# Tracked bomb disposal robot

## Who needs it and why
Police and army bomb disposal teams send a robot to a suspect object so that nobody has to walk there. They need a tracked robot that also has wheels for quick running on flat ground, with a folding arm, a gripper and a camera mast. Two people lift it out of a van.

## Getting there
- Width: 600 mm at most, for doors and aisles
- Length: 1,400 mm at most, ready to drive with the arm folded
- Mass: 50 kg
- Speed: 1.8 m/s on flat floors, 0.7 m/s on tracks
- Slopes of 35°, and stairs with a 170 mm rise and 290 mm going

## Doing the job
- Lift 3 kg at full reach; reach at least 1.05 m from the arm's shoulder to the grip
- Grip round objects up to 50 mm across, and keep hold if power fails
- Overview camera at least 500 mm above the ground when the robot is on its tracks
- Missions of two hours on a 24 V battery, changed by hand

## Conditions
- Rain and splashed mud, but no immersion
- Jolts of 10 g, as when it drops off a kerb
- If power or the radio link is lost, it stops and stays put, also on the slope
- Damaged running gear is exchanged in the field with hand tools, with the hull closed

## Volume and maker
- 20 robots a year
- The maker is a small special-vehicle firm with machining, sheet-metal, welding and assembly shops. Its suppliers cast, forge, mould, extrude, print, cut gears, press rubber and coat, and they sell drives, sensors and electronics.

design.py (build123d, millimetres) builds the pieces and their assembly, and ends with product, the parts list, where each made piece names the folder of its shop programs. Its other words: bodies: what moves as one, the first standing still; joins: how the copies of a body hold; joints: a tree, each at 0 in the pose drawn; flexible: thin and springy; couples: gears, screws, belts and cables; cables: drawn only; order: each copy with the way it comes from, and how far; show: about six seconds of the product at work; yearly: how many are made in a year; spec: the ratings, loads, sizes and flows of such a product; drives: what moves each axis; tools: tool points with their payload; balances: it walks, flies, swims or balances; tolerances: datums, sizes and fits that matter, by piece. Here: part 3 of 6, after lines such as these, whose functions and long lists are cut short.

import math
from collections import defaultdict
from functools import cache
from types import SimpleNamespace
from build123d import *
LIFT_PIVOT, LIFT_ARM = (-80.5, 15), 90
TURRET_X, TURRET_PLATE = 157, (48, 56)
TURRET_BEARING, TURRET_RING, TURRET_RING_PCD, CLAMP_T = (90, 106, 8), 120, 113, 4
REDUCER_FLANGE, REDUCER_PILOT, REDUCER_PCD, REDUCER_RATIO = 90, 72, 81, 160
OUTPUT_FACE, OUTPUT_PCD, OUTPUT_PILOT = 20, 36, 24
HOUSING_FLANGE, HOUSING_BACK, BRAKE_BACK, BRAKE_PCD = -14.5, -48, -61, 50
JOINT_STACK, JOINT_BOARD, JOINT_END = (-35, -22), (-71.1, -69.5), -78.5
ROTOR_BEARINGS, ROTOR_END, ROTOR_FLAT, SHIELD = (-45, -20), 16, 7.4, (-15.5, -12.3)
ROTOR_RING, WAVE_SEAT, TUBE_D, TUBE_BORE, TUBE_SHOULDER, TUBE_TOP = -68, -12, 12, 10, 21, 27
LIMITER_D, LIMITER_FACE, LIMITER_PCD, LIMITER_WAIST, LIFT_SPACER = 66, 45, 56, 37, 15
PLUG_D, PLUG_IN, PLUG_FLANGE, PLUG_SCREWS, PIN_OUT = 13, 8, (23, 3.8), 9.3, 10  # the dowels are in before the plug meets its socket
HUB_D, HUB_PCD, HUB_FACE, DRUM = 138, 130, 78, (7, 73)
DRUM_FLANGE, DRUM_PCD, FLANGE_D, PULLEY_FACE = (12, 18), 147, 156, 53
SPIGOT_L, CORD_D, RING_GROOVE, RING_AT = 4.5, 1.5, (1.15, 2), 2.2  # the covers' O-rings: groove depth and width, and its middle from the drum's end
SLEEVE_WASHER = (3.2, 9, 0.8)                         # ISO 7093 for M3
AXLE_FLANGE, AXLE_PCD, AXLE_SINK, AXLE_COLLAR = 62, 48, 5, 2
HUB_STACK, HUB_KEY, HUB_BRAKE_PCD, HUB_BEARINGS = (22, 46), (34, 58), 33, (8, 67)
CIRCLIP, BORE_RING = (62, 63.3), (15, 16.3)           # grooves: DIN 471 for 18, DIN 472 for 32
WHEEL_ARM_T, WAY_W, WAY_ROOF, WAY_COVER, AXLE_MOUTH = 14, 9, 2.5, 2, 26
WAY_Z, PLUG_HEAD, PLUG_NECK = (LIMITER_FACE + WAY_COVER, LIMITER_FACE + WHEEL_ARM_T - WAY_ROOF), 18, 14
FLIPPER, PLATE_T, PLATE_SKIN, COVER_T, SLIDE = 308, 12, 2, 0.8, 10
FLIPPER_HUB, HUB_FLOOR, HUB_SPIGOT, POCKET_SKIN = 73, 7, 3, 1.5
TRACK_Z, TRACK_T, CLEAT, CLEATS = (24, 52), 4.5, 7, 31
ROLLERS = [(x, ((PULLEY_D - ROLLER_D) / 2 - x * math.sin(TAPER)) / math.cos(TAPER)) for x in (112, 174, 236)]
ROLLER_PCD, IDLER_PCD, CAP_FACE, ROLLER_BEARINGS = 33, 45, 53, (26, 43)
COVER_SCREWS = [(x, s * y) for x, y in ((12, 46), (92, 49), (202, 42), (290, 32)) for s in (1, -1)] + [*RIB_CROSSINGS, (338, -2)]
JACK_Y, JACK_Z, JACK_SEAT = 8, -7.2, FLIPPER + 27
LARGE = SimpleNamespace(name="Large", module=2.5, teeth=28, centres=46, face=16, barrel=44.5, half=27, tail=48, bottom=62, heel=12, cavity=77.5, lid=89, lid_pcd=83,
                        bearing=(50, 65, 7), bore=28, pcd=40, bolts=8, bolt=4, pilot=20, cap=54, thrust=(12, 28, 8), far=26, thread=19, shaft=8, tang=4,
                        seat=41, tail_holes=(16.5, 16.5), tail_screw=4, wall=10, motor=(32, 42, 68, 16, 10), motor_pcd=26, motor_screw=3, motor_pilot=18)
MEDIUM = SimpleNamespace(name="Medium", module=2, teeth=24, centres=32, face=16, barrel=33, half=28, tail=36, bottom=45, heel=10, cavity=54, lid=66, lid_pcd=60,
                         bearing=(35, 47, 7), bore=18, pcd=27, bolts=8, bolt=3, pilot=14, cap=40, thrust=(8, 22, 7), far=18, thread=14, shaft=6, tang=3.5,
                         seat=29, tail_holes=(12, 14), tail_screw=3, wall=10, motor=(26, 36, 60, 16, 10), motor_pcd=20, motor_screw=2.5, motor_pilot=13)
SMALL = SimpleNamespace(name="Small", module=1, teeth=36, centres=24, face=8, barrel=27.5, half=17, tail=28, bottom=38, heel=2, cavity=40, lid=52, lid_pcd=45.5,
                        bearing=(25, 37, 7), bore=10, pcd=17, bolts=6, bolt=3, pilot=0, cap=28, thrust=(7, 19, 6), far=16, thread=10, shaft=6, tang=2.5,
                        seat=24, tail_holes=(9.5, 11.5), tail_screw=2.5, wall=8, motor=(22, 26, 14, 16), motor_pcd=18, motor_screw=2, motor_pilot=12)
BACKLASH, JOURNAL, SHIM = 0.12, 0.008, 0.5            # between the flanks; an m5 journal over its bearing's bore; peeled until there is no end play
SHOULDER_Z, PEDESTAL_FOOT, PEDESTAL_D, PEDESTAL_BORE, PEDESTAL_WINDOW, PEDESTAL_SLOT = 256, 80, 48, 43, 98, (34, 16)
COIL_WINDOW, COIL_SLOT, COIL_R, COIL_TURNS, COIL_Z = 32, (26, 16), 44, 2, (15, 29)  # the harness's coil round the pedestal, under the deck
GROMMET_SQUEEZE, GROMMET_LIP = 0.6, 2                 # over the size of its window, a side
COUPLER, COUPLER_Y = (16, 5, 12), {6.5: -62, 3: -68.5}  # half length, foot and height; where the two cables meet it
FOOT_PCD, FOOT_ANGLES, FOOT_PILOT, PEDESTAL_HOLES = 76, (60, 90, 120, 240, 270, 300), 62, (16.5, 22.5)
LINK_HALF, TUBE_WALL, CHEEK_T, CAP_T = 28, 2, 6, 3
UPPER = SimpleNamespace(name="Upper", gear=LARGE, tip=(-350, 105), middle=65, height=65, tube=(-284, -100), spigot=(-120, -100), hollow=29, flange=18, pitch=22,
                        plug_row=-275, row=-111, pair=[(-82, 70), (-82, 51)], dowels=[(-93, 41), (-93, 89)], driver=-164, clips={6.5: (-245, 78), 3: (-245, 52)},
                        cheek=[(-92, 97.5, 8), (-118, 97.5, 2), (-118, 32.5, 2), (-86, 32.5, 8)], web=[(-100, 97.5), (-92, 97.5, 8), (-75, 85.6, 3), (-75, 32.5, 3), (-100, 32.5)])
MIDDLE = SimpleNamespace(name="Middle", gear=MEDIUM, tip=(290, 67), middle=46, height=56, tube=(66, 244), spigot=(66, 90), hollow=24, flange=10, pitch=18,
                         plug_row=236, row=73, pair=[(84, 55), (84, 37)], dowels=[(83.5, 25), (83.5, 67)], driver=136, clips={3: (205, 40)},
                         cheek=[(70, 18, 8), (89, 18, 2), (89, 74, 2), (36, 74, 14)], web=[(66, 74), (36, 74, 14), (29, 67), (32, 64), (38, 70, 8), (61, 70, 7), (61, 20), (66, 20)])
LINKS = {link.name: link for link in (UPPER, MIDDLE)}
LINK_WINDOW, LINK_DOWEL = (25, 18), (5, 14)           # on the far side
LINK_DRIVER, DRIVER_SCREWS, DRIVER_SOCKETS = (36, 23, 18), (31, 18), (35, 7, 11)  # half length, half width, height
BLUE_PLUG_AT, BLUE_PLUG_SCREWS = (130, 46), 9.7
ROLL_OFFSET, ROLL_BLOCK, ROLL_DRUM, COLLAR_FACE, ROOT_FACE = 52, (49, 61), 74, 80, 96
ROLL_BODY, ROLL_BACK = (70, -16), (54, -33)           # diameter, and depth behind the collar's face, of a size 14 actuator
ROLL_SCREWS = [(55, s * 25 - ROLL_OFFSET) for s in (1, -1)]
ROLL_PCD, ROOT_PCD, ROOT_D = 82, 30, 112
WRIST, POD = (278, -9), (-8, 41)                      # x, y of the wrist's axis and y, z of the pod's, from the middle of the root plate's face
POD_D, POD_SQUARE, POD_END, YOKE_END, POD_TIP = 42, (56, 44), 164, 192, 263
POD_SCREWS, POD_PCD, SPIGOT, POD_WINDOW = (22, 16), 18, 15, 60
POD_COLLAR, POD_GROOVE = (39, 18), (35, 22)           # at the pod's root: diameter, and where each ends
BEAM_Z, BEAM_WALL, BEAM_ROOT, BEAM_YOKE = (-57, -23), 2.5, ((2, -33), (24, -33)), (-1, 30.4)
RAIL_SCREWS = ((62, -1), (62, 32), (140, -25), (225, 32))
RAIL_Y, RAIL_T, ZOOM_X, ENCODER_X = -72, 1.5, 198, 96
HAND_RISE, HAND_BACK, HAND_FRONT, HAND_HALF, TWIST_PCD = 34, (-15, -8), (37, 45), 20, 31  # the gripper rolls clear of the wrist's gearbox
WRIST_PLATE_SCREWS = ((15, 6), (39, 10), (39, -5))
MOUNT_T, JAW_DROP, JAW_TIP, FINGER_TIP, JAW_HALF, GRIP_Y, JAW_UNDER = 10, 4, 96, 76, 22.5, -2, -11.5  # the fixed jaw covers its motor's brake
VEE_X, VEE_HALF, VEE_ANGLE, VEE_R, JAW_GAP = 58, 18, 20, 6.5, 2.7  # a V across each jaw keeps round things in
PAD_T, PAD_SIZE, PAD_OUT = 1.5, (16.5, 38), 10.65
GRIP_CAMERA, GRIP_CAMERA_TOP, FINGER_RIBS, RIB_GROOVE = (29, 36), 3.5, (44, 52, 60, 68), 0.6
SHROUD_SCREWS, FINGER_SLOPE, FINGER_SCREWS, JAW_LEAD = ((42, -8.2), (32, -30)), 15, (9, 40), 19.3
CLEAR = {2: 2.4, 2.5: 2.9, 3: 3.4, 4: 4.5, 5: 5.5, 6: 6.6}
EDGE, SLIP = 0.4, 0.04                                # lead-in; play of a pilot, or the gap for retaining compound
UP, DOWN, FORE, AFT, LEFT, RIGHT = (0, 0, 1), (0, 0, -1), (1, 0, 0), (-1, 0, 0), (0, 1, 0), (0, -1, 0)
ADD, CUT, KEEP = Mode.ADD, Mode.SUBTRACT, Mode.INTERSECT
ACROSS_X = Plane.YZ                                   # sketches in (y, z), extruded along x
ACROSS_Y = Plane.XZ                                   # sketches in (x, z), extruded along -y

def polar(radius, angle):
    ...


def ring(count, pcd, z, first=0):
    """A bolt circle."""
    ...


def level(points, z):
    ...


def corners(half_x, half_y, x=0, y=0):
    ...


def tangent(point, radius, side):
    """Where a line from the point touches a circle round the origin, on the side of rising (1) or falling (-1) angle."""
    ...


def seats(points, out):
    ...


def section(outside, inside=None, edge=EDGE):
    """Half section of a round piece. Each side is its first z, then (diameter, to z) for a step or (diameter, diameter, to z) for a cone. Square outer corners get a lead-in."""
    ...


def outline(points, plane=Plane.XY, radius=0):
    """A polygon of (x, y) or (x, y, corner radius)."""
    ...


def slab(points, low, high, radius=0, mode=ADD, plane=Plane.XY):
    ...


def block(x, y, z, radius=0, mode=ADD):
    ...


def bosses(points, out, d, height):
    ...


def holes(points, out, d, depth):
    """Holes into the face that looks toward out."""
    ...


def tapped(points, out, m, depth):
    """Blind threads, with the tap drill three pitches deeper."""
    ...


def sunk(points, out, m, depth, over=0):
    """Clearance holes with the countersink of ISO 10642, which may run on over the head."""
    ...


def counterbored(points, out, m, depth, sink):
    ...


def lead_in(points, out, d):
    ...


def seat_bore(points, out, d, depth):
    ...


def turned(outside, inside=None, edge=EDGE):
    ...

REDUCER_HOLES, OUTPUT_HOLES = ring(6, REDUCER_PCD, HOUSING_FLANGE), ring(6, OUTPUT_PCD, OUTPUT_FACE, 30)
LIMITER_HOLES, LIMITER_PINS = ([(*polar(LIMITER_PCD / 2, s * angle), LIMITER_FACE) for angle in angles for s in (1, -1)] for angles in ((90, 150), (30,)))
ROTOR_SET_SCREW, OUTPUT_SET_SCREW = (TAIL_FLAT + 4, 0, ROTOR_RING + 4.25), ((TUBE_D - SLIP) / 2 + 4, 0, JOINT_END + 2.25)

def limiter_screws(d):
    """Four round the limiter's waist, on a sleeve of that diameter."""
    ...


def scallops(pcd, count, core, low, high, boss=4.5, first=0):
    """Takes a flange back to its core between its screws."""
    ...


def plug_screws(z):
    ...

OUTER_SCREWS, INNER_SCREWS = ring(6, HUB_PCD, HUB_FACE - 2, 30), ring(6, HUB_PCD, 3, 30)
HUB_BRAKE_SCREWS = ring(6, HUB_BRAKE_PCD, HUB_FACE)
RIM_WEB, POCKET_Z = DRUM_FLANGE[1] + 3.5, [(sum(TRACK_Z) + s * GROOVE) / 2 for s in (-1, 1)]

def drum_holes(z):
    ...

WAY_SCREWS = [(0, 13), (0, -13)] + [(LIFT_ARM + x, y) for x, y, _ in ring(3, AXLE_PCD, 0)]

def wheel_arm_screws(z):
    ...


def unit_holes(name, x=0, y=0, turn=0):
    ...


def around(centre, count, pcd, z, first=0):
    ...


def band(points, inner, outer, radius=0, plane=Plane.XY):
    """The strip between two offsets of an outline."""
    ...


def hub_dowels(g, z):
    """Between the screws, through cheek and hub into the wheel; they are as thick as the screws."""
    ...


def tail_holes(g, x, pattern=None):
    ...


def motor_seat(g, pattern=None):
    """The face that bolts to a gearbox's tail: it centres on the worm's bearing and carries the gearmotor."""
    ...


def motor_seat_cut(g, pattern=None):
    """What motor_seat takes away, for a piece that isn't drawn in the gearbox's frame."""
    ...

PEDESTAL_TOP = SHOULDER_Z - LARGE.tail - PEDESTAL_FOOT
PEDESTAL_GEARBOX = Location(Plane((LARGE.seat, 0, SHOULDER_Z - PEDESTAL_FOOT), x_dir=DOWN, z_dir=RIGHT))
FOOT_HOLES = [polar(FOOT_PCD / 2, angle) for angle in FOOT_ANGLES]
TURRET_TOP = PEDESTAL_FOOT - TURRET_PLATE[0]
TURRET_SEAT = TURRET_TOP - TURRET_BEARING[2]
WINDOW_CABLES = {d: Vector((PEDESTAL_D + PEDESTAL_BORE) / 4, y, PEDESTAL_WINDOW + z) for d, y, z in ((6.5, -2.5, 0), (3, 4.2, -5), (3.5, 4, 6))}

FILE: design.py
WINDOW_SLANT = Vector(0.6, 0, 1).normalized()
COIL_CABLES, COIL_SLANT = {d: Vector(WINDOW_CABLES[d].X, WINDOW_CABLES[d].Y, COIL_WINDOW + 2.5) for d in COUPLER_Y}, Vector(-1, 0, 1).normalized()
PEDESTAL_WINDOWS = {COIL_WINDOW: COIL_SLOT, PEDESTAL_WINDOW: PEDESTAL_SLOT}
CLAMP_SCREWS = [point[:2] for point in ring(8, TURRET_RING_PCD, 0, 292.5)]  # the first and the last also hold the coupler


def tip_gearbox(link):
    """Where the next joint's gearbox sits in a link: its tail points back along the tube."""
    way = -math.copysign(1, link.tip[0])
    return Location(Plane((*link.tip, 0), x_dir=(way, 0, 0), z_dir=(0, 0, way)))


def row(link, x):
    return [(x, link.middle + k * link.pitch) for k in (-1, 0, 1)]


def window_centre(link):
    return link.driver, link.middle + 3


def driver_screws(link):
    return corners(*DRIVER_SCREWS, *window_centre(link))


def clip_screw(link, d):
    x, y = link.clips[d]
    return x, y - d / 2 - 5

@cache
def make_turret_flange():
    """Runs in the turret's own crossed roller bearing, so the reducer gives it torque only. The shoulder's gearmotor reaches down into its cup."""
    low, bore, seat, top = OUTPUT_FACE + SHIM, TURRET_BEARING[0], TURRET_SEAT + LIFT_SPACER, TURRET_TOP + LIFT_SPACER
    with BuildPart() as part:
        revolve(section([OUTPUT_FACE - 2.5, (OUTPUT_PILOT - SLIP, low), (54, seat - 2), (bore + 5, seat), (bore + JOURNAL, top)],
                        [OUTPUT_FACE - 2.5, (TUBE_D + 1, TUBE_SHOULDER), (TUBE_D, TUBE_TOP), (49, seat + 2), (FOOT_PILOT, top)]), Axis.Z)
        sunk(ring(6, OUTPUT_PCD, TUBE_TOP, 30), UP, 5, TUBE_TOP - low)
        holes(level(FOOT_HOLES, top), UP, 5, 10)
    return part.part


@cache
def make_turret_shim():
    """Chosen so that neither of the two bearings is pinched."""
    with BuildPart() as part:
        revolve(section([0, (52, SHIM)], [0, (OUTPUT_PILOT + 1, SHIM)], 0), Axis.Z)
        holes(ring(6, OUTPUT_PCD, 0, 30), DOWN, CLEAR[5], SHIM)
    return part.part


@cache
def make_turret_ring():
    """It centres in the turret plate's bore, over the reducer's pilot."""
    low, outside = TURRET_PLATE[1] - TURRET_PLATE[0], TURRET_BEARING[1]
    with BuildPart() as part:
        revolve(section([low - 3, (REDUCER_PILOT - SLIP, low), (TURRET_RING, TURRET_TOP)], [low - 3, (REDUCER_PILOT - 4, low + 2), (outside - 3, TURRET_SEAT), (outside, TURRET_TOP)]), Axis.Z)
        scallops(TURRET_RING_PCD, 8, outside + 2, low, TURRET_SEAT - 2, first=22.5)
        holes(ring(8, TURRET_RING_PCD, low, 22.5), DOWN, CLEAR[3], TURRET_TOP - low)
    return part.part


@cache
def make_turret_clamp():
    with BuildPart() as part:
        revolve(section([0, (TURRET_RING, CLAMP_T)], [0, (TURRET_BEARING[1] - 5, CLAMP_T)], 0), Axis.Z)
        holes(ring(8, TURRET_RING_PCD, 0, 22.5), DOWN, CLEAR[3], CLAMP_T)
    return part.part


@cache
def make_turret_coupler():
    """The hull's two cables plug into one end, and the arm's coiled harness into the other."""
    half, foot, height = COUPLER
    with BuildPart() as part:
        block((-26, 26), (-57, -49), (0, foot), 2)
        block((-half, half), (-72, -49), (0, height), 2)
        holes(level([CLAMP_SCREWS[0], CLAMP_SCREWS[-1]], 0), DOWN, CLEAR[3], foot)
    return part.part


def pedestal_window(z, grow=0):
    with BuildSketch(ACROSS_X.offset(PEDESTAL_D / 2 + 2)) as sketch:
        with Locations((0, z)):
            SlotOverall(*(size + 2 * grow for size in PEDESTAL_WINDOWS[z]), rotation=90)
    return sketch.sketch


def window_grommet(z, cables, slant):
    """Slit to each hole, so that it takes cables with their plugs on; the plugs pass the bare window."""
    with BuildPart() as part:
        for grow, inside, outside in ((GROMMET_SQUEEZE, PEDESTAL_BORE, PEDESTAL_D), (GROMMET_LIP, PEDESTAL_D, PEDESTAL_D + 3)):
            with BuildPart():
                extrude(pedestal_window(z, grow), -8)
                revolve(section([0, (outside, PEDESTAL_TOP)], [0, (inside, PEDESTAL_TOP)], 0), Axis.Z, mode=KEEP)
        for d, point in cables.items():
            holes([point + slant * 15], slant, d, 30)
    return part.part


@cache
def make_window_seal():
    return window_grommet(PEDESTAL_WINDOW, WINDOW_CABLES, WINDOW_SLANT)


@cache
def make_coil_grommet():
    return window_grommet(COIL_WINDOW, COIL_CABLES, COIL_SLANT)


@cache
def make_pedestal():
    g = LARGE
    with BuildPart() as part:
        revolve(section([-1.8, (FOOT_PILOT - SLIP, 0), (TURRET_BEARING[0] + 4, 6), (PEDESTAL_D, PEDESTAL_TOP - g.wall), (70, PEDESTAL_TOP)], [-1.8, (PEDESTAL_BORE, PEDESTAL_TOP - g.wall), (0, PEDESTAL_TOP)]), Axis.Z)
        with BuildSketch(Plane.XY.offset(PEDESTAL_TOP - g.wall)):
            Circle(40)
            RectangleRounded(PEDESTAL_D + 1, 2 * g.half, 4, mode=CUT)
        extrude(amount=g.wall, mode=CUT)
        add(motor_seat_cut(g, PEDESTAL_HOLES).moved(PEDESTAL_GEARBOX), mode=CUT)
        holes(level(FOOT_HOLES, 6), UP, CLEAR[5], 6)
        holes(level(corners(*PEDESTAL_HOLES), 6), UP, CLEAR[4], 8)  # the driver's way to the gearbox screws
        for z in PEDESTAL_WINDOWS:  # the gearmotor stands off centre, and the cables rise beside it from one window to the other
            extrude(pedestal_window(z), -8, mode=CUT)
    return part.part


@cache
def make_link_tube(link):
    k = LINKS[link]
    with BuildPart() as part:
        slab(corners(k.height / 2, LINK_HALF, k.middle), *k.tube, TUBE_WALL, plane=ACROSS_X)
        slab(corners(k.height / 2 - TUBE_WALL, LINK_HALF - TUBE_WALL, k.middle), *k.tube, mode=CUT, plane=ACROSS_X)
        holes(level(row(k, k.plug_row) + row(k, k.row), LINK_HALF), UP, CLEAR[4], 2 * LINK_HALF)
        slab(corners(*LINK_WINDOW, *window_centre(k)), -LINK_HALF, TUBE_WALL - LINK_HALF, 6, CUT)  # the way to the driver's inner sockets
        holes(level(driver_screws(k) + [clip_screw(k, d) for d in k.clips], -LINK_HALF), DOWN, 2.3, TUBE_WALL)
        if k is MIDDLE:
            holes(level(k.pair, LINK_HALF), UP, CLEAR[3], 2 * LINK_HALF)
            holes(level(k.dowels, LINK_HALF), UP, LINK_DOWEL[0], 2 * LINK_HALF)
            holes([(*BLUE_PLUG_AT, LINK_HALF)], UP, 14.5, TUBE_WALL)
            holes(level(corners(BLUE_PLUG_SCREWS, BLUE_PLUG_SCREWS, *BLUE_PLUG_AT), LINK_HALF), UP, 1.8, TUBE_WALL)
    return part.part


@cache
def make_link_driver():
    """A sealed case that shuts the link's window: two sockets in each end, and two in its base for what lies inside the tube."""
    (length, width, height), (x, y, z) = LINK_DRIVER, DRIVER_SOCKETS
    with BuildPart() as part:
        slab(corners(length, width), 0, 3, 4)
        slab(corners(LINK_WINDOW[0] + 1, width), 3, height, 3)
        for s in (1, -1):
            bosses([(s * x, b * y, z) for b in (1, -1)], (-s, 0, 0), 11, 10)
            slab(corners(7, 5, s * 12, -8), -4, 0, 1)
        holes(level(corners(*DRIVER_SCREWS), 0), DOWN, 3.2, 3)
    return part.part


@cache
def make_cable_clip(d):
    """The cable runs along x, over the origin."""
    with BuildPart() as part:
        with BuildSketch(ACROSS_X.offset(-4)):
            with Locations((0, d / 2 + 1)):
                Circle(d / 2 + 1)
            Polygon((0, 0), (d / 2 + 9, 0), (d / 2 + 9, 2), (0, 2), align=None)
            with Locations((0, d / 2 + 1)):
                Circle(d / 2, mode=CUT)
        extrude(amount=8)
        holes([(0, d / 2 + 5, 0)], DOWN, 3.2, 2)
    return part.part


@cache
def make_tube_plug(link):
    """Drawn in the frame of the gearbox that it carries."""
    k, g = LINKS[link], LINKS[link].gear
    middle, shoulder, play = k.middle - k.tip[1], g.tail + k.flange, TUBE_WALL + 0.1
    with BuildPart() as part:
        slab(corners(k.height / 2, LINK_HALF, middle), g.tail, shoulder, TUBE_WALL, plane=ACROSS_X)
        slab(corners(k.height / 2 - play, LINK_HALF - play, middle), shoulder, shoulder + 16, 1, plane=ACROSS_X)
        slab(corners(k.height / 2 - 3.6, g.tail_holes[1] + 4.5, middle), g.tail + g.wall, shoulder + 16, 4.5, CUT, ACROSS_X)
        motor_seat(g)
        for s in (1, -1):
            holes([(abs(k.plug_row - k.tip[0]), y - k.tip[1], s * LINK_HALF) for _, y in row(k, 0)], (0, 0, s), 4, 10.5)
        if k is UPPER:
            holes([(g.tail + 14, middle - k.height / 2, 0)], RIGHT, 4, 5)
    return part.part


@cache
def make_fork_bridge(link):
    k = LINKS[link]
    play, way = TUBE_WALL + 0.1, math.copysign(1, k.tip[0])
    mouth = max(k.spigot, key=abs)
    with BuildPart() as part:
        slab(k.web, -LINK_HALF, LINK_HALF)
        block(k.spigot, (k.middle - k.height / 2 + play, k.middle + k.height / 2 - play), (play - LINK_HALF, LINK_HALF - play))
        slab(corners(k.height / 2 - 4.5, 19, k.middle), *sorted((mouth, mouth - way * k.hollow)), 6.5, CUT, ACROSS_X)
        for s in (1, -1):
            holes(level(row(k, k.row), s * LINK_HALF), (0, 0, s), 4, 13)
            holes(level(k.dowels, s * LINK_HALF), (0, 0, s), LINK_DOWEL[0], LINK_DOWEL[1] - CHEEK_T + 3)
            if k is UPPER:
                tapped(level(k.pair, s * LINK_HALF), (0, 0, s), 4, 11.5)
            else:
                holes(level(k.pair, s * LINK_HALF), (0, 0, s), 3, 10)
    return part.part


def cheek(g, points, radius):
    with BuildSketch() as sketch:
        Circle(radius)
        add(outline([tangent(points[0], radius, -1), *points, tangent(points[-1], radius, 1)]))
    extrude(sketch.sketch, CHEEK_T)
    holes([(0, 0, 0)], DOWN, g.pilot, CHEEK_T)
    lead_in([(0, 0, 0)], DOWN, g.pilot)
    lead_in([(0, 0, CHEEK_T)], UP, g.pilot)
    holes(ring(g.bolts, g.pcd, 0), DOWN, CLEAR[g.bolt], CHEEK_T)
    holes(hub_dowels(g, 0), DOWN, g.bolt, CHEEK_T)


@cache
def make_link_cheek(link):
    k = LINKS[link]
    with BuildPart() as part:
        cheek(LARGE, k.cheek, LARGE.cap / 2)
        holes(level(row(k, k.row), 0), DOWN, CLEAR[4], CHEEK_T)
        holes(level(k.pair, 0), DOWN, CLEAR[4 if k is UPPER else 3], CHEEK_T)
        holes(level(k.dowels, 0), DOWN, LINK_DOWEL[0], CHEEK_T)
    return part.part


@cache
def make_rest_buffer():
    return turned([-4.5, (4, 0), (26, 13), (26, 22, 16)])


@cache
def make_blue_plug():
    with BuildPart() as part:
        revolve(section([-9, (14, 0), (19, 12), (21, 22), (17, 30), (20, 38), (14, 9, 44)]), Axis.Z)
        slab(corners(13, 13), 0, 3, 2)
        holes(level(corners(BLUE_PLUG_SCREWS, BLUE_PLUG_SCREWS), 3), UP, 2.4, 3)
    return part.part


# ================================================================ forearm (x along it from the root plate's face, on the roll axis)
ROLL_PLATE = (9, ROOT_FACE - COLLAR_FACE)
ROLL_SECTION = ([ROLL_BLOCK[0], (86, ROLL_BLOCK[1]), (ROLL_BODY[0] + 6, ROLL_DRUM), (104, COLLAR_FACE)],
                [ROLL_BLOCK[0], (ROLL_BACK[0] + 0.4, COLLAR_FACE + ROLL_BODY[1] - 0.3), (ROLL_BODY[0], COLLAR_FACE)])
YOKE_WEB = 12
WRIST_GEARBOX = Location(Plane((*WRIST, sum(BEAM_Z) / 2), x_dir=AFT, z_dir=UP))
BOXES = {"Zoom camera": (ZOOM_X, 100, 44), "Video encoder": (ENCODER_X, 86, 34)}
BOX_Z, RAIL_X = (-71, -27), (52, 246)


def box_holes(name):
    x, length, _ = BOXES[name]
    return [(x + s * (length / 2 - 22), RAIL_Y, BOX_Z[1] - 8) for s in (1, -1)]


@cache
def make_root_cheek():
    with BuildPart() as part:
        cheek(MEDIUM, [(ROLL_BLOCK[0], -ROLL_OFFSET - 31, 6), (ROLL_BLOCK[1], -ROLL_OFFSET - 31), (ROLL_BLOCK[1], 31 - ROLL_OFFSET)], 22)
        holes(level(ROLL_SCREWS, 0), DOWN, CLEAR[5], CHEEK_T)
    return part.part


@cache
def make_roll_housing():
    """z along the roll axis; its square end lies between the cheeks."""
    half = MEDIUM.half + 1
    with BuildPart() as part:
        revolve(section(*ROLL_SECTION), Axis.Z)
        with BuildSketch(Plane.XY.offset(ROLL_BLOCK[0])):
            Circle(ROLL_PCD)
            RectangleRounded(62, 2 * half, 3, mode=CUT)
        extrude(amount=ROLL_BLOCK[1] - ROLL_BLOCK[0], mode=CUT)
        holes(ring(4, ROLL_PCD, COLLAR_FACE, 45), UP, 3, COLLAR_FACE - ROLL_DRUM)
        for s in (1, -1):
            tapped([(y + ROLL_OFFSET, s * half, x) for x, y in ROLL_SCREWS], (0, s, 0), 5, 9.5)
    return part.part


@cache
def make_roll_actuator():
    with BuildPart() as part:
        revolve(section([ROLL_BACK[1], (ROLL_BACK[0], ROLL_BODY[1]), (ROLL_BODY[0] - SLIP, 0), (ROLL_PCD + 8, 5), (ROLL_BODY[0], 8)], [ROLL_BACK[1], (20.2, -4), (56.2, 4), (38.2, 8)], 0), Axis.Z)
        sunk(ring(4, ROLL_PCD, 5, 45), UP, 3, 5)
    return part.part


@cache
def make_roll_actuator_output():
    with BuildPart() as part:
        revolve(section([ROLL_BACK[1], (20, -3.9), (56, 3.9), (38 - SLIP, ROLL_PLATE[0] + 1)], [ROLL_BACK[1], (14, ROLL_PLATE[0] + 1)], 0), Axis.Z)
        holes(ring(6, ROOT_PCD, ROLL_PLATE[0] + 1), UP, 4, 8)
    return part.part


POD_ROOT = [(POD[0] + y, POD[1] + z) for y, z, _ in ring(3, POD_PCD, 0, 270)]
HAND_DRIVER_SCREWS = [(POD_END - SPIGOT, POD[0], POD[1] + s * 11) for s in (1, -1)]


@cache
def make_root_plate():
    """z along the forearm, from the collar's face."""
    low, high = ROLL_PLATE
    with BuildPart() as part:
        revolve(section([1, (ROOT_D, high - 2), (ROOT_D, ROOT_D - 4, high)], [1, (ROOT_D - 5, low), (38, low + 1), (16, high)]), Axis.Z)
        sunk(ring(6, ROOT_PCD, high), UP, 4, high - low)
        sunk(level([*POD_ROOT, *BEAM_ROOT], low), DOWN, 4, high - low)
    return part.part


@cache
def make_pod_tube():
    """z along the pod."""
    width, depth = POD_SQUARE
    with BuildPart() as part:
        revolve(section([0, (27, POD_COLLAR[0], 6), POD_COLLAR, POD_GROOVE, (POD_D, POD_END - 34), (POD_D, 68, POD_END - 8), (68, POD_END)], [0, (0, 26), (37, POD_END)]), Axis.Z)
        slab(corners(width / 2, depth / 2), 0, POD_END, mode=KEEP)
        tapped(ring(3, POD_PCD, 0, 270), DOWN, 4, 10.5)
        for s in (1, -1):
            sunk([(s * width / 2, 0, POD_END - 7)], (s, 0, 0), 4, 10)
        holes([(0, -POD_D / 2, POD_WINDOW)], RIGHT, 16, 8)  # cable way
    return part.part


@cache
def make_forearm_yoke():
    """Ties the pod to the beam, and carries the hand's driver on its spigot."""
    (y, z), (width, depth) = POD, POD_SQUARE
    with BuildPart() as part:
        slab(corners(width / 2, depth / 2, y, z), POD_END, YOKE_END, 2, plane=ACROSS_X)
        slab([(y - 24, z), (y - 24, z - depth / 2), (y - 16, z - depth / 2, 4.5), (-6, BEAM_Z[1]), (34, BEAM_Z[1]), (34, -6, 4), (y + width / 2, z - 16, 8), (y + width / 2, z)],
             POD_END, POD_END + YOKE_WEB, plane=ACROSS_X)
        slab([(-14, 12), (-2, -11), (27, -11), (12, 12)], POD_END, POD_END + YOKE_WEB, 4.5, CUT, ACROSS_X)
        bosses([(POD_END, y, z)], AFT, 37 - SLIP, SPIGOT)
        holes([(YOKE_END, y, z)], FORE, 32, YOKE_END - POD_END)
        holes([(POD_END, y, z)], FORE, 10, SPIGOT)
        holes(HAND_DRIVER_SCREWS, AFT, CLEAR[3], SPIGOT)
        counterbored([(POD_END, a, b) for a, b in corners(*POD_SCREWS, y, z)], AFT, 3, YOKE_END - POD_END, 18)
        for s in (1, -1):
            tapped([(POD_END - 7, y + s * 18.5, z)], (0, s, 0), 4, 8)
        tapped([(POD_END + YOKE_WEB / 2, a, BEAM_Z[1]) for a in BEAM_YOKE], DOWN, 4, 7)
    return part.part


@cache
def make_cable_bush(hole, cable, length):
    return turned([-length, (hole + 0.1, 0), (hole + 2.5, 1.5)], [-length, (cable, 1.5)], 0)


@cache
def make_pod_head():
    """z along the pod. The hand's cable leaves by its nose."""
    (width, depth), length = POD_SQUARE, POD_TIP - YOKE_END

    def pyramid(wall):
        rings = [outline(corners(a / 2 - wall, b / 2 - wall), Plane.XY.offset(z), 2).face().outer_wire() for a, b, z in ((width, depth, 0), (width, depth, 10), (22, 24, length - wall))]
        return Solid.make_loft(rings, ruled=True)

    with BuildPart() as part:
        add(pyramid(0))
        add(pyramid(2.5), mode=CUT)
        for x, y in corners(*POD_SCREWS):
            slab(corners(4.5, 4.5, x, y), 0, 10)
        holes(level(corners(*POD_SCREWS), 0), DOWN, 2.2, 10)
        extrude(band(corners(width / 2, depth / 2), -0.7, 1, 2, Plane.XY.offset(3)), 4, dir=UP, mode=CUT)  # the band round its foot
        bosses([(0, 0, length)], UP, 17, 12)
        holes([(0, 0, length + 12)], UP, 7, 15)
    return part.part


@cache
def make_hand_driver():
    with BuildPart() as part:
        bosses([(POD_END - SPIGOT, *POD)], AFT, 32, 60)
        holes(HAND_DRIVER_SCREWS, FORE, 3, 7)
    return part.part


@cache
def make_forearm_beam():
    """A channel, open to the far side; the wrist's motor lies in it."""
    g, (low, high), w = SMALL, BEAM_Z, BEAM_WALL
    end, top, bottom = WRIST[0] - g.tail, -33, 37
    with BuildPart() as part:
        slab([(0, -6), (70, -6, 20), (150, top, 20), (end, top), (end, bottom), (30, bottom, 20), (0, 32)], low, high)
        block((0, 15), (-bottom, bottom), (low, low + 15), mode=CUT)
        with BuildSketch(Plane.XY.offset(low)):
            Polygon((15, w - 6), (70.4, w - 6), (150.4, top + w), (end - g.wall, top + w), (end - g.wall, bottom - w), (30, bottom - w), (15, 32), align=None)
            with Locations(*RAIL_SCREWS):
                Circle(4.5, mode=CUT)
            offset(amount=-4.5)
            offset(amount=4.5)
        extrude(amount=high - low - w, mode=CUT)
        add(motor_seat_cut(g).moved(WRIST_GEARBOX), mode=CUT)
        tapped([(0, y, z) for y, z in BEAM_ROOT], AFT, 4, 10.5)
        holes([(POD_END + YOKE_WEB / 2, y, high) for y in BEAM_YOKE], UP, CLEAR[4], w)
        holes([(POD_WINDOW + 45, 14, high)], UP, 10, w)  # cable way
        tapped(level(RAIL_SCREWS, low), DOWN, 3, 7.5)
    return part.part


@cache
def make_unit_rail():
    """An angle of sheet that closes the beam; the two black units stand on its flange."""
    far, t = BEAM_Z[0], RAIL_T
    with BuildPart() as part:
        slab([(RAIL_Y + 14, far), (RAIL_Y + t, far, t), (RAIL_Y + t, BOX_Z[1]), (RAIL_Y, BOX_Z[1]), (RAIL_Y, far - t, 2 * t), (RAIL_Y + 14, far - t)], *RAIL_X, plane=ACROSS_X)
        slab([(RAIL_X[0], RAIL_Y + 14), (RAIL_X[1], RAIL_Y + 14), (RAIL_X[1], 37, 4), (RAIL_X[0], 37, 4)], far - t, far)
        slab([(62, -58), (150, -58), (150, -40), (62, -14)], far - t, far, 5, CUT)
        holes(level(RAIL_SCREWS, far), UP, CLEAR[3], t)
        holes([p for name in BOXES for p in box_holes(name)], RIGHT, CLEAR[3], t)
    return part.part


@cache
def make_forearm_unit(name):
    x, length, height = BOXES[name]
    back, front, middle = x - length / 2, x + length / 2, sum(BOX_Z) / 2
    with BuildPart() as part:
        slab(corners(height / 2, 22, RAIL_Y - height / 2, middle), back, front, 3, plane=ACROSS_X)
        if name == "Zoom camera":
            slab(corners(height / 2 - 5, 23, RAIL_Y - height / 2, middle), back + 8, front - 30, 1, plane=ACROSS_X)
            slab(corners(height / 2 + 0.5, 23, RAIL_Y - height / 2 - 0.5, middle), front - 24, front - 8, 3, plane=ACROSS_X)
            slab(corners(22, height / 2 - 9, back + 38, RAIL_Y - height / 2), middle + 22.2, middle + 23, 3, CUT)  # side recess, with a screw head before it
            bosses([(front - 27, RAIL_Y - 7, middle + 22)], UP, 5, 1.5)
            slab(corners(height / 2 - 2, 20, RAIL_Y - height / 2, middle), front, front + 4, 5, plane=ACROSS_X)  # bezel, with the lens and the range finder's two windows
            bosses([(front + 4, RAIL_Y - height / 2, middle - 5)], FORE, 26, 4)
            holes([(front + 8, RAIL_Y - height / 2, middle - 5)], FORE, 21, 3)
            holes([(front + 4, RAIL_Y - height / 2 + s * 7, middle + 14) for s in (1, -1)], FORE, 8, 1.5)
        else:
            for end in (back + 5, front - 6):  # the seams of its end caps
                extrude(band(corners(height / 2, 22, RAIL_Y - height / 2, middle), -0.6, 1, 3, ACROSS_X.offset(end)), 1, dir=FORE, mode=CUT)
            bosses([(back, RAIL_Y - height / 2 + s * 8, middle + 10) for s in (1, -1)], AFT, 9, 20)  # plugs
            bosses([(back + 2.5, RAIL_Y - height + 6, middle + 22)], UP, 4, 1.5)  # the end cap's screw head
        holes(box_holes(name), LEFT, 3, 7)
    return part.part


# ================================================================ hand (x along it from the wrist's axis, y down)
TWIST_SCREWS = [(HAND_FRONT[1], y - HAND_RISE, z) for y, z, _ in ring(4, TWIST_PCD, 0, 45)]
WRIST_CAMERA_SCREWS, WRIST_LENS = [(-HAND_RISE - 18, s * 12) for s in (1, -1)], -HAND_RISE - 32
HAND_TOP = -HAND_RISE - 22
WRIST_CLIP = Vector(*WRIST_PLATE_SCREWS[0], HAND_HALF + 1.5) - Vector(0, 6.5, 0)  # under the wrist plate's innermost screw
HAND_LID_SCREWS = [(sum(wall) / 2, HAND_TOP, s * 16.5) for wall in (HAND_BACK, HAND_FRONT) for s in (1, -1)]
JAW_LID = Location(Plane((31, 22, 0), x_dir=(*polar(1, -FINGER_SLOPE), 0), z_dir=(*polar(1, 90 - FINGER_SLOPE), 0)))  # on the back of the moving finger


@cache
def make_hand_frame():
    top, bed = HAND_TOP, 14 - HAND_RISE
    with BuildPart() as part:
        slab([(HAND_BACK[0], top), (HAND_BACK[1], top), (HAND_BACK[1], bed, 4.5), (HAND_FRONT[0], bed, 4.5), (HAND_FRONT[0], top), (HAND_FRONT[1], top), (HAND_FRONT[1], 20, 5),
              (HAND_BACK[0], 14, 14)], -HAND_HALF, HAND_HALF)
        bosses([(0, 0, -HAND_HALF)], DOWN, 23, 2)
        seat_bore([(HAND_BACK[0], -HAND_RISE, 0)], AFT, 36.4, HAND_FRONT[0] - HAND_BACK[0])
        holes([(HAND_FRONT[1], -HAND_RISE, 0)], FORE, 22, 8)
        sunk(TWIST_SCREWS, FORE, 2.5, 8)
        tapped(ring(SMALL.bolts, SMALL.pcd, -HAND_HALF - 2), DOWN, 3, 7)
        holes(hub_dowels(SMALL, -HAND_HALF - 2), DOWN, SMALL.bolt, 8)
        block((21, 34), (-10, 14), (HAND_HALF - 26, HAND_HALF), 4.5, CUT)
        tapped(level(WRIST_PLATE_SCREWS, HAND_HALF), UP, 3, 6)
        holes([(HAND_BACK[0], y, z) for y, z in WRIST_CAMERA_SCREWS], AFT, 2.5, 7)
        tapped(HAND_LID_SCREWS, RIGHT, 2.5, 5.2)
    return part.part


@cache
def make_wrist_plate():
    with BuildPart() as part:
        slab([(-3, -12), (44, -12), (44, 19), (8, 15)], 0, 1.5, 4)
        holes(level(WRIST_PLATE_SCREWS, 0), DOWN, CLEAR[3], 1.5)
    return part.part


@cache
def make_hand_lid():
    """Covers the twist actuator; drawn lying flat."""
    with BuildPart() as part:
        block((HAND_BACK[0] + 0.3, HAND_FRONT[1]), (-HAND_HALF, HAND_HALF), (0, 1.5), 2)
        holes([(x, z, 0) for x, _, z in HAND_LID_SCREWS], DOWN, CLEAR[2.5], 1.5)
    return part.part


@cache
def make_twist_actuator():
    ribs = [step for z in range(-40, -6, 6) for step in ((36, z), (35, z + 1))]
    with BuildPart() as part:
        revolve(section([-52, *ribs, (36, 0), (22 - SLIP, 7)], [-52, (0, -12), (17.2, -6), (14.2, 7)], 0), Axis.Z)
        holes(ring(4, TWIST_PCD, 0, 45), UP, 2.5, 6)
    return part.part


@cache
def make_twist_actuator_shaft():
    with BuildPart() as part:
        revolve(section([-11.9, (17, -6.1), (14 - SLIP, 19.5)]), Axis.Z)
        holes([(-7, 0, 15)], AFT, 4, 14)
    return part.part


@cache
def make_wrist_cover():
    """Green; it closes the back of the hand and carries the wrist camera."""
    back = HAND_BACK[0] - 15
    with BuildPart() as part:
        slab(corners(28, 17.5, -HAND_RISE - 16), back, HAND_BACK[0], 9, plane=ACROSS_X)
        fillet(part.faces().sort_by(Axis.X)[-1].edges(), 2.5)
        slab(corners(10, 13, -HAND_RISE - 1), back + 2, HAND_BACK[0], 6, CUT, ACROSS_X)
        holes([(HAND_BACK[0] - 7, -HAND_RISE, 17.5)], UP, 7, 6)  # cable way
        holes([(back, WRIST_LENS, 0)], AFT, 15.5, 15)
        holes([(back, y, z) for y, z in WRIST_CAMERA_SCREWS], AFT, CLEAR[2.5], 15)
    return part.part


@cache
def make_wrist_camera():
    front = HAND_BACK[0] - 15
    with BuildPart() as part:
        slab(corners(27, 17.5, -HAND_RISE - 16), front - 10, front, 9, plane=ACROSS_X)
        fillet(part.faces().sort_by(Axis.X)[0].edges(), 1.2)
        bosses([(front, WRIST_LENS, 0)], FORE, 15, 13)
        holes([(front, y, z) for y, z in WRIST_CAMERA_SCREWS], FORE, CLEAR[2.5], 10)
    return part.part


# ---------------------------------------------------------------- gripper, in the frame of the jaw's gearbox (x forward, y up)
MOUNT_BACK, SHROUD_HALF = -SMALL.barrel - MOUNT_T, JAW_HALF + 0.5
MOUNT_SCREW = (MOUNT_BACK + MOUNT_T / 2, JAW_DROP + 11, 0)
GRIP_CAMERA_SCREWS = [(sum(GRIP_CAMERA) / 2, GRIP_CAMERA_TOP, s * 11) for s in (1, -1)]


def vee(way):
    """The gripping face of the fixed jaw (-1) or the finger (1), from its root toward its tip."""
    ridge = GRIP_Y + JAW_GAP * (way > 0)
    return [(VEE_X - VEE_HALF, ridge), (VEE_X, ridge + way * VEE_HALF * math.tan(math.radians(VEE_ANGLE)), VEE_R), (VEE_X + VEE_HALF, ridge)]


def pad_places(way):
    valley = Vector(*vee(way)[1][:2])
    slopes = [(Vector(*polar(1, -way * VEE_ANGLE)), 1), (Vector(*polar(1, 180 + way * VEE_ANGLE)), -1)]
    return [Location(Plane(valley + slope * PAD_OUT, x_dir=slope, z_dir=slope.cross(Vector(0, 0, way * s)))) for slope, s in slopes]


@cache
def make_gripper_mount():
    g = SMALL
    with BuildPart() as part:
        slab([(-g.bottom, -g.half), (MOUNT_SCREW[1], -g.half), (MOUNT_SCREW[1], g.half), (-g.bottom, g.half)], MOUNT_BACK, -g.barrel, 4, plane=ACROSS_X)
        seat_bore([(MOUNT_BACK, JAW_DROP, 0)], AFT, 14, MOUNT_T)
        sunk(tail_holes(g, MOUNT_BACK), AFT, 2.5, MOUNT_T)
        sunk([MOUNT_SCREW], LEFT, 4, 6)
    return part.part


@cache
def make_fixed_jaw():
    g, half = SMALL, SHROUD_HALF - 0.1
    with BuildPart() as part:
        slab([(g.tail, -g.bottom), (g.tail + g.wall, -g.bottom), (g.tail + g.wall, JAW_UNDER), (JAW_TIP, JAW_UNDER), (JAW_TIP, GRIP_Y), *vee(-1)[::-1], (g.tail, GRIP_Y)], -half, half)
        slab([(0, -half), (JAW_TIP, -half, 5), (JAW_TIP, half, 5), (0, half)], 0, g.bottom, mode=KEEP, plane=ACROSS_Y)
        motor_seat(g)
        holes([(g.tail, -g.centres, JAW_LEAD)], AFT, 4.2, g.wall)  # the motor's lead
        for s in (1, -1):
            tapped(level(SHROUD_SCREWS, s * half), (0, 0, s), 2.5, 5)
        tapped([(x, GRIP_Y, z) for x, _, z in GRIP_CAMERA_SCREWS], LEFT, 2, 5.5)
    return part.part


@cache
def make_moving_jaw():
    g, relief = SMALL, GRIP_CAMERA_TOP + 1.3
    back = lambda x: (x, 22 - (x - 31) * math.tan(math.radians(FINGER_SLOPE)))
    with BuildPart() as part:
        with BuildSketch(Plane.XY.offset(-JAW_HALF)):
            Circle(14)
            add(outline([tangent((g.tail, relief), 14, -1), (g.tail, relief, VEE_R), (GRIP_CAMERA[1] + 1, relief, VEE_R), *vee(1), back(FINGER_TIP), back(8), tangent(back(8), 14, 1)]))
        extrude(amount=2 * JAW_HALF)
        block((-15, g.tail + 3), (-20, 40), (-g.half - 1.05, g.half + 1.05), mode=CUT)
        for x in FINGER_RIBS:
            for s in (1, -1):
                block((x - 1.75, x + 1.75), (-5, 25), sorted((s * JAW_HALF, s * (JAW_HALF - RIB_GROOVE))), mode=CUT)
        sunk(ring(g.bolts, g.pcd, JAW_HALF), UP, 3, 5)
        holes(ring(g.bolts, g.pcd, -JAW_HALF), DOWN, 3, 5)
        holes(hub_dowels(g, -JAW_HALF), DOWN, g.bolt, 5)
        tapped([(JAW_LID * Pos(x, 0)).position for x in FINGER_SCREWS], Plane(JAW_LID).z_dir, 2.5, 5.5)
    return part.part


@cache
def make_finger_cover():
    """Green; drawn lying on the finger's back."""
    with BuildPart() as part:
        block((-24, 47), (-SHROUD_HALF - 1, SHROUD_HALF + 1), (0, 3.5), 5)
        fillet(part.faces().sort_by(Axis.Z)[-1].edges(), 2.5)
        sunk([(x, 0, 3.5) for x in FINGER_SCREWS], UP, 2.5, 3.5)
    return part.part


@cache
def make_jaw_shroud():
    """Green; it covers the jaw's gearbox and motor from below. Its cheeks rise beside the finger's pivot, and fall clear below the pads."""
    g, top, nose = SMALL, -3.8, 93

    def body(wall, back):
        wide, low, crest = SHROUD_HALF + wall, -g.bottom - 0.4 - wall, 18 - wall
        with BuildPart() as solid:
            slab([(back, crest, 14 * bool(wall)), (back, low, 26 * bool(wall)), (40, low), (nose + wall, low + 2.8, 1 + wall), (nose + wall, top + 2 - wall), (6, crest)], -wide, wide)
            slab([(back, -wide), (nose + wall, -wide, 3 + wall), (nose + wall, wide, 3 + wall), (back, wide)], -20, 50, mode=KEEP, plane=ACROSS_Y)
            for s in (1, -1):  # the cheeks lean in to a keel, which stays deep enough for the stock gearmotor
                split(bisect_by=Plane((38, -g.bottom, s * SHROUD_HALF), z_dir=(0.33, -0.75, s)).offset(wall), keep=Keep.BOTTOM)
        return solid.part

    with BuildPart() as part:
        add(body(2, -34))
        add(body(0, -40), mode=CUT)
        edge = [(12, 20), (g.tail, GRIP_Y - 3, 8), (46, GRIP_Y - 3, 3), (52, JAW_UNDER - 0.3, 6), (JAW_TIP, JAW_UNDER - 0.3), (JAW_TIP, 20)]
        slab(edge, -SHROUD_HALF - 2, SHROUD_HALF + 2, mode=CUT)
        holes(level(SHROUD_SCREWS, SHROUD_HALF + 2), UP, CLEAR[2.5], 2 * SHROUD_HALF + 4)
    return part.part


@cache
def make_jaw_pad():
    with BuildPart() as part:
        slab(corners(PAD_SIZE[0] / 2, PAD_SIZE[1] / 2), 0, PAD_T, 2)
    return part.part

@cache
def make_grip_camera():
    """Lies in the throat of the jaws and looks out between them, a lamp each side of its lens."""
    middle = (GRIP_Y + GRIP_CAMERA_TOP) / 2
    with BuildPart() as part:
        block(GRIP_CAMERA, (GRIP_Y, GRIP_CAMERA_TOP), (-15, 15))
        for d, z in ((4, 0), (2.5, 5.5), (2.5, -5.5)):
            holes([(GRIP_CAMERA[1], middle, z)], FORE, d, 0.6)
        sunk(GRIP_CAMERA_SCREWS, LEFT, 2, GRIP_CAMERA_TOP - GRIP_Y)
    return part.part


# ================================================================ how it goes together
PLACES, BODIES, STANDARD, MOUNTS = defaultdict(list), defaultdict(list, hull=[]), {}, {}
JOINS, JOINTS, COUPLES, DRIVES = [], [], [], []
SCREW_KINDS = {"Cap": "ISO4762 M", "Button": "ISO7380 M", "Sunk": "ISO10642 M", "Tapping": "TAPPING "}
BEARINGS = {"6803": (17, 26, 5), "6804": (20, 32, 7), "6901": (12, 24, 6), "6900": (10, 22, 6),
            "6810": LARGE.bearing, "6807": MEDIUM.bearing, "6805": SMALL.bearing, "7001": LARGE.thrust, "708": MEDIUM.thrust, "707": SMALL.thrust, "RA9008": TURRET_BEARING}
HERE, FLIP = Location(), Rot(180, 0, 0)


def frame(origin, x_dir, z_dir):
    return Location(Plane(origin, x_dir=x_dir, z_dir=z_dir))


def along_x(x, y=0, z=0):
    """For a round piece whose axis lies along x."""
    return frame((x, y, z), LEFT, FORE)


class Bench:
    """A place of work: a frame, the body that carries it, and the steps that are done there."""

    def __init__(self, place, body, steps):
        self.place, self.body, self.steps = place, body, steps

    def at(self, place=HERE, body=None):
        return Bench(self.place * place, body or self.body, self.steps)

    def aside(self):
        return Bench(self.place, self.body, [])

    def point(self, point=(0, 0, 0)):
        return [round(value, 4) for value in (self.place * Pos(point)).position]

    def way(self, way):
        return [round(value, 6) for value in (self.place * Pos(way)).position - self.place.position]

    def __call__(self, point, way):
        """A point of a cable's run, and the cable's direction there."""
        return [self.body, self.point(point), self.way(Vector(way).normalized())]

    def copy(self, name, place=HERE):
        PLACES[name].append(self.place * place)
        BODIES[self.body].append(f"{name}-{len(PLACES[name])}")
        return BODIES[self.body][-1]

    def put(self, copies, *moves, **words):
        """The moves lead from the piece's place outward."""
        if len(moves) > 1:
            words["path"] = [self.way(move) for move in moves]
        elif moves:
            words.update({"from": self.way(Vector(moves[0]).normalized()), "travel": round(Vector(moves[0]).length, 1)})
        self.steps.append({"put": copies, **words})

    def fit(self, name, *moves, place=HERE, **joins):
        copy = self.copy(name, place)
        self.put([copy], *moves)
        JOINS.extend([copy, other, kind] for kind, other in joins.items())
        return copy

    def many(self, name, places, *moves, **joins):
        copies = [self.copy(name, place) for place in places]
        self.put(copies, *moves)
        JOINS.extend([copy, other, kind] for copy in copies for kind, other in joins.items())
        return copies

    def lay(self, name, how, seat, place=HERE):
        """A seal that takes its shape where it lies, and sticks to its seat."""
        copy = self.copy(name, place)
        self.put([copy], in_place=how)
        JOINS.append([copy, seat, "glue"])

    def take(self, group, name, *moves, **words):
        self.steps.append({"group": name, "steps": group.steps})
        self.put(["@" + name], *moves, **words)

    def screws(self, kind, m, length, points, out, *then):
        """Machine screws go in with medium threadlocker."""
        name = f"{kind} screw {'' if kind == 'Tapping' else 'M'}{m}x{length}"
        STANDARD[name] = f"{SCREW_KINDS[kind]}{m}x{length}"
        return self.many(name, seats(points, out), Vector(out) * (length + 4), *then)

    def dowels(self, d, length, points, out, seat):
        """points: their outer ends."""
        name = f"Dowel {d}x{length}"
        STANDARD[name] = f"ISO2338 {d}x{length}"
        return self.many(name, seats([Vector(point) - Vector(out) * length for point in points], out), Vector(out) * (length + 4), press=seat)

    def bearing(self, number, z, move, outer, inner):
        """outer and inner: each ring's body and, if it is there already, what the ring is held in or on."""
        rings = [self.at(Pos(0, 0, z), body).copy(f"Bearing {number} {side} ring") for side, (body, _) in (("outer", outer), ("inner", inner))]
        JOINS.extend([copy, seat, "press"] for copy, (_, seat) in zip(rings, (outer, inner)) if seat)
        self.put(rings, move)
        return rings

    def hinge(self, name, axis, **words):
        """A joint at this frame's origin. The body that it moves has its name."""
        JOINTS.append({"name": name, "type": "hinge", "on": self.body, "moves": name, "at": self.point(), "axis": self.way(axis), **words})
        return self.at(body=name)


def x_(distance):
    return Vector(distance, 0, 0)


def y_(distance):
    return Vector(0, distance, 0)


def z_(distance):
    return Vector(0, 0, distance)


def drive(joint, by, rated, peak, speed, brake=True):
    DRIVES.append({"joint": joint, "by": by, "rated": rated, "peak": peak, "speed": speed, "brake": brake})


def strain_wave_joint(plate, name, angle, axis, travel, dress, spacer=0):
    """Builds the joint and bolts it to its plate from the inside; dress fits what it turns, with the cable tube. Gives the place of its output."""
    mount = MOUNTS[name] = plate.at(Pos(0, 0, -spacer))
    bench = mount.aside()
    output, rotor = mount.hinge(name, axis, range=travel).at(Rot(0, 0, angle)), bench.hinge(f"{name} rotor", axis)
    housing = bench.fit("Joint housing")
    _, inner = bench.bearing("6803", ROTOR_BEARINGS[0], z_(45), (bench.body, housing), (rotor.body, None))
    stator = bench.fit("Joint stator", z_(35), glue=housing)
    spindle = rotor.aside()
    shaft = spindle.fit("Rotor shaft", press=inner)
    magnet = spindle.fit("Joint magnet", z_(-50), glue=shaft)
    spindle.fit("Tube bush", z_(-12), press=shaft)
    spindle.bearing("6803", ROTOR_BEARINGS[1], z_(25), (bench.body, None), (rotor.body, shaft))
    bench.take(spindle, f"{name} rotor", z_(65))
    bench.fit("Wave washer", z_(20), place=Pos(0, 0, ROTOR_BEARINGS[1] + 5))  # its 150 N keep the rotor on its shoulder against the gear's 110 N
    bench.fit("Bearing shield", z_(25), press=housing)
    bench.put([bench.copy("Joint brake"), rotor.copy("Joint brake disc")], z_(-30))
    rotor.fit("Rotor ring", z_(-10))
    rotor.fit("Set screw", x_(6), place=along_x(*ROTOR_SET_SCREW))
    bench.fit("Joint driver", z_(-15))
    bench.screws("Cap", 3, 30, ring(3, BRAKE_PCD, JOINT_BOARD[0]), DOWN)
    wave = rotor.fit("Wave generator", z_(15), glue=shaft)  # retaining compound keeps it from fretting on its flat
    rotor.fit("Rotor circlip", z_(6), snap=shaft)
    reducer = [bench.copy("Circular spline"), output.copy("Flexspline")]
    bench.put(reducer, z_(15))
    if spacer:
        bench.fit("Lift spacer", z_(25))
    mount.take(bench, f"{name} joint", z_(-30))
    mount.screws("Cap", 4, 20 + spacer, REDUCER_HOLES, DOWN)
    dress(mount, output)
    encoder = mount.at(Rot(0, 0, 60), name)
    encoder.fit("Output ring", z_(-10))
    encoder.fit("Set screw", x_(6), place=along_x(*OUTPUT_SET_SCREW))
    COUPLES.append({"follows": rotor.body, "drive": name, "ratio": -REDUCER_RATIO, "between": [wave, reducer[1]], "unit": True})
    drive(name, [stator, magnet], 50, 110, 30)
    return output


def with_limiter(mount, output):
    """The tube turns with the limiter's driven half, so the encoder reads the true angle after a slip."""
    head = output.aside()
    parts = [head.copy("Limiter hub"), head.copy("Torque limiter")]
    head.put(parts)
    head.fit("Cable tube", z_(-15), glue=parts[1])
    head.fit("Pivot socket", z_(20), press=parts[1])
    head.dowels(5, 20, [(x, y, z + PIN_OUT) for x, y, z in LIMITER_PINS], UP, parts[1])
    output.take(head, f"{output.body} limiter", z_(TUBE_TOP - JOINT_END))
    output.screws("Cap", 5, 16, ring(6, OUTPUT_PCD, OUTPUT_FACE + 8, 30), UP)


def with_bearing(mount, output):
    plate = mount.at(Pos(0, 0, LIFT_SPACER))
    plate.fit("Turret ring", z_(30))
    output.fit("Turret shim", z_(20), place=Pos(0, 0, OUTPUT_FACE))
    head = output.aside()
    flange = head.fit("Turret flange")
    head.fit("Cable tube", z_(-15), glue=flange)
    head.bearing("RA9008", TURRET_SEAT + LIFT_SPACER, z_(12), (mount.body, None), (output.body, flange))
    output.take(head, "turret flange", z_(TURRET_TOP + LIFT_SPACER - JOINT_END))
    output.screws("Sunk", 5, 16, ring(6, OUTPUT_PCD, TUBE_TOP, 30), UP)
    clamp = plate.at(Pos(0, 0, TURRET_TOP))
    clamp.fit("Turret clamp", z_(10))
    clamp.screws("Cap", 3, 35, level(CLAMP_SCREWS[1:-1], CLAMP_T), UP)
    clamp.fit("Turret coupler", z_(10), place=Pos(0, 0, CLAMP_T))
    clamp.screws("Cap", 3, 40, level([CLAMP_SCREWS[0], CLAMP_SCREWS[-1]], CLAMP_T + COUPLER[1]), UP)


def hub_motor(carrier, name, axis, speed):
    """Built and tried on the bench, from the axle outward; it goes on as one unit. Gives the place of its drum."""
    bench = carrier.aside()
    spinning = bench.hinge(name, axis)
    axle = bench.fit("Motor axle")
    back = spinning.aside()
    cover = back.fit("Inner cover")
    back.fit("Axle seal", z_(-10), press=cover)
    back.bearing("6804", HUB_BEARINGS[0], z_(15), (name, cover), (carrier.body, axle))
    back.fit("Bore ring", z_(10), snap=cover)
    back.put([back.copy("Inner O-ring", Pos(0, 0, DRUM[0] + RING_AT))], in_place="opened")
    bench.take(back, f"{name} inner cover", z_(75))
    bench.fit("Axle shim", z_(60), place=Pos(0, 0, BORE_RING[0]))  # peeled until the circlip just goes in
    bench.fit("Axle key", x_(10), press=axle)  # a tap fit in a keyway of its own width
    stator = bench.fit("Hub stator", z_(70))  # its cores are threaded through the axle first, and get their plug last
    bench.put([bench.copy("Hub brake"), spinning.copy("Hub brake disc"), spinning.copy("Brake hub")], z_(40))
    bench.fit("Circlip", z_(15), snap=axle)
    cup = spinning.aside()
    drum = cup.fit("Motor drum")
    magnets = cup.fit("Hub magnet ring", z_(60), glue=drum)
    bench.take(cup, f"{name} drum", z_(75))
    spinning.screws("Sunk", 3, 10, INNER_SCREWS, DOWN)
    front = spinning.aside()
    cover = front.fit("Outer cover")
    front.bearing("6901", HUB_BEARINGS[1], z_(-10), (name, cover), (carrier.body, None))
    front.put([front.copy("Outer O-ring", Pos(0, 0, DRUM[1] - RING_AT))], in_place="opened")
    bench.take(front, f"{name} outer cover", z_(20))
    spinning.screws("Sunk", 3, 8, OUTER_SCREWS, UP)
    spinning.screws("Sunk", 3, 16, HUB_BRAKE_SCREWS, UP)  # their heads are bedded in sealant
    carrier.take(bench, f"{name} motor", z_(15))
    drive(name, [stator, magnets], 10, 25, speed)
    return carrier.at(body=name)


def track_roller(plate, name, axis, piece, cap, pcd, seat):
    """A stub axle, screwed on from behind, and the roller on it."""
    stub = plate.fit("Stub axle", z_(10))
    plate.screws("Sunk", 6, 20, [(0, 0, seat)], DOWN)
    wheel = plate.hinge(name, axis)
    group = wheel.aside()
    copy = group.fit(piece)
    for z, move in zip(ROLLER_BEARINGS, (-12, 12)):
        group.bearing("6900", z, z_(move), (name, copy), (plate.body, stub))
    plate.take(group, name, z_(50))
    plate.fit("Flanged screw", z_(15), place=Pos(0, 0, ROLLER_BEARINGS[1] + 6))
    wheel.fit(cap, z_(10))
    wheel.screws("Button", 3, 10, ring(6, pcd, CAP_FACE), UP)
    return name, copy


def flipper(output, corner, axis, hand):
    """Built aside with its motor and track; it comes off the robot whole."""
    arm = output.at(Pos(0, 0, LIMITER_FACE + HUB_FLOOR + PLATE_T))
    group = arm.aside()
    group.fit("Flipper plate" if hand > 0 else "Mirrored flipper plate")
    group.fit("Tension slider", z_(-15), place=Pos(FLIPPER, 0, 0))
    group.screws("Cap", 4, 25, [(JACK_SEAT, hand * JACK_Y, JACK_Z)], FORE)
    wheels = [track_roller(group.at(Pos(x, hand * y)), f"{corner} roller {k}", axis, "Road roller", "Roller cap", ROLLER_PCD, -PLATE_T) for k, (x, y) in enumerate(ROLLERS, 1)]
    wheels += [track_roller(group.at(Pos(FLIPPER, 0)), f"{corner} idler", axis, "Idler", "Idler cap", IDLER_PCD, 0.2 - PLATE_T)]
    group.fit("Flipper cover", z_(-10), place=Pos(0, 0, -PLATE_T - COVER_T) if hand > 0 else Pos(0, 0, -PLATE_T) * FLIP)
    group.screws("Button", 3, 6, [(x, hand * y, -PLATE_T - COVER_T) for x, y in COVER_SCREWS], DOWN)
    drum = hub_motor(group, f"{corner} track", axis, 540)
    sleeve = Bench(output.place, output.body, group.steps)
    socketed = sleeve.aside()
    socketed.fit("Flipper hub")
    socketed.fit("Pivot plug", z_(25))
    socketed.screws("Sunk", 2, 14, plug_screws(LIMITER_FACE), DOWN)
    sleeve.take(socketed, f"{corner} flipper hub", z_(-10))
    sleeve.screws("Sunk", 5, 20, ring(6, AXLE_PCD, LIMITER_FACE + 0.5), DOWN)
    drum.fit("Pulley ring", z_(65))
    cord, track = (group.copy(name, HERE if axis.Z < 0 else Pos(0, 0, sum(TRACK_Z)) * FLIP) for name in ("Track cord", "Track"))
    for copy in (cord, track):  # One belt. With the pulley out it has 50 of slack, and its lugs need 25 to pass the idler's flange; then it is drawn onto the ring.
        group.put([copy], in_place="wound")
    pulley = drum.fit("Track pulley", z_(50))
    drum.many("Drive sleeve", seats(drum_holes(0), UP), z_(40))
    drum.many("Sleeve washer", seats(drum_holes(PULLEY_FACE), UP), z_(30))
    drum.screws("Cap", 3, 45, drum_holes(PULLEY_FACE + SLEEVE_WASHER[2]), UP)
    arm.take(group, f"{corner} flipper", z_(30))
    for point, out in limiter_screws(FLIPPER_HUB):
        output.screws("Sunk", 5, 12, [point], out)
    JOINS.append([track, cord, "overmould"])
    COUPLES.extend({"follows": name, "drive": f"{corner} track", "between": [copy, pulley], "belt": track} for name, copy in wheels)
    return arm


def road_wheel(output, side, axis):
    group = output.aside()
    group.fit("Wheel arm")
    hub = group.at(Pos(LIFT_ARM, 0, LIMITER_FACE + WHEEL_ARM_T) * Rot(0, 0, 30))
    drum = hub_motor(hub, f"{side} wheel", axis, 870)
    group.screws("Sunk", 5, 14, wheel_arm_screws(WAY_Z[0]), DOWN)
    group.fit("Angled plug", z_(-15))
    group.fit("Way cover", z_(-15), place=Pos(0, 0, LIMITER_FACE))
    group.screws("Sunk", 2.5, 8, level(WAY_SCREWS, LIMITER_FACE), DOWN)
    output.take(group, f"{side} wheel arm", z_(20))
    output.screws("Cap", 5, 16, [(x, y, z + WHEEL_ARM_T - 6) for x, y, z in LIMITER_HOLES], UP)
    drum.steps = output.steps
    wheel = drum.aside()
    rim = wheel.fit("Rim")
    wheel.fit("Tyre", z_(85), press=rim)
    drum.take(wheel, f"{side} tyre", z_(85))
    drum.screws("Button", 3, 10, drum_holes(RIM_WEB), UP)
    return hub


def cased_unit(bench, name, x, y, turn, z, sheet):
    bench.fit(name, z_(50), place=Pos(x, y, z) * Rot(0, 0, turn))
    bench.screws("Button", 3, 8, level(unit_holes(name, x, y, turn), z - sheet), DOWN)


def flanged_fitting(bench, name, centre, z, pcd):
    bench.fit(name, z_(40), place=Pos(*centre, z))
    bench.screws("Tapping", 2.2, 9.5, around(centre, 3, pcd, z + 2.5, 205), UP)


def studded_fitting(bench, name, wall, d=10):
    """It stands on z = 0, and its nut draws it against the wall."""
    bench.fit(name, z_(25))
    bench.fit(f"Thin nut M{d}", z_(-20), place=Pos(0, 0, -wall) * FLIP)
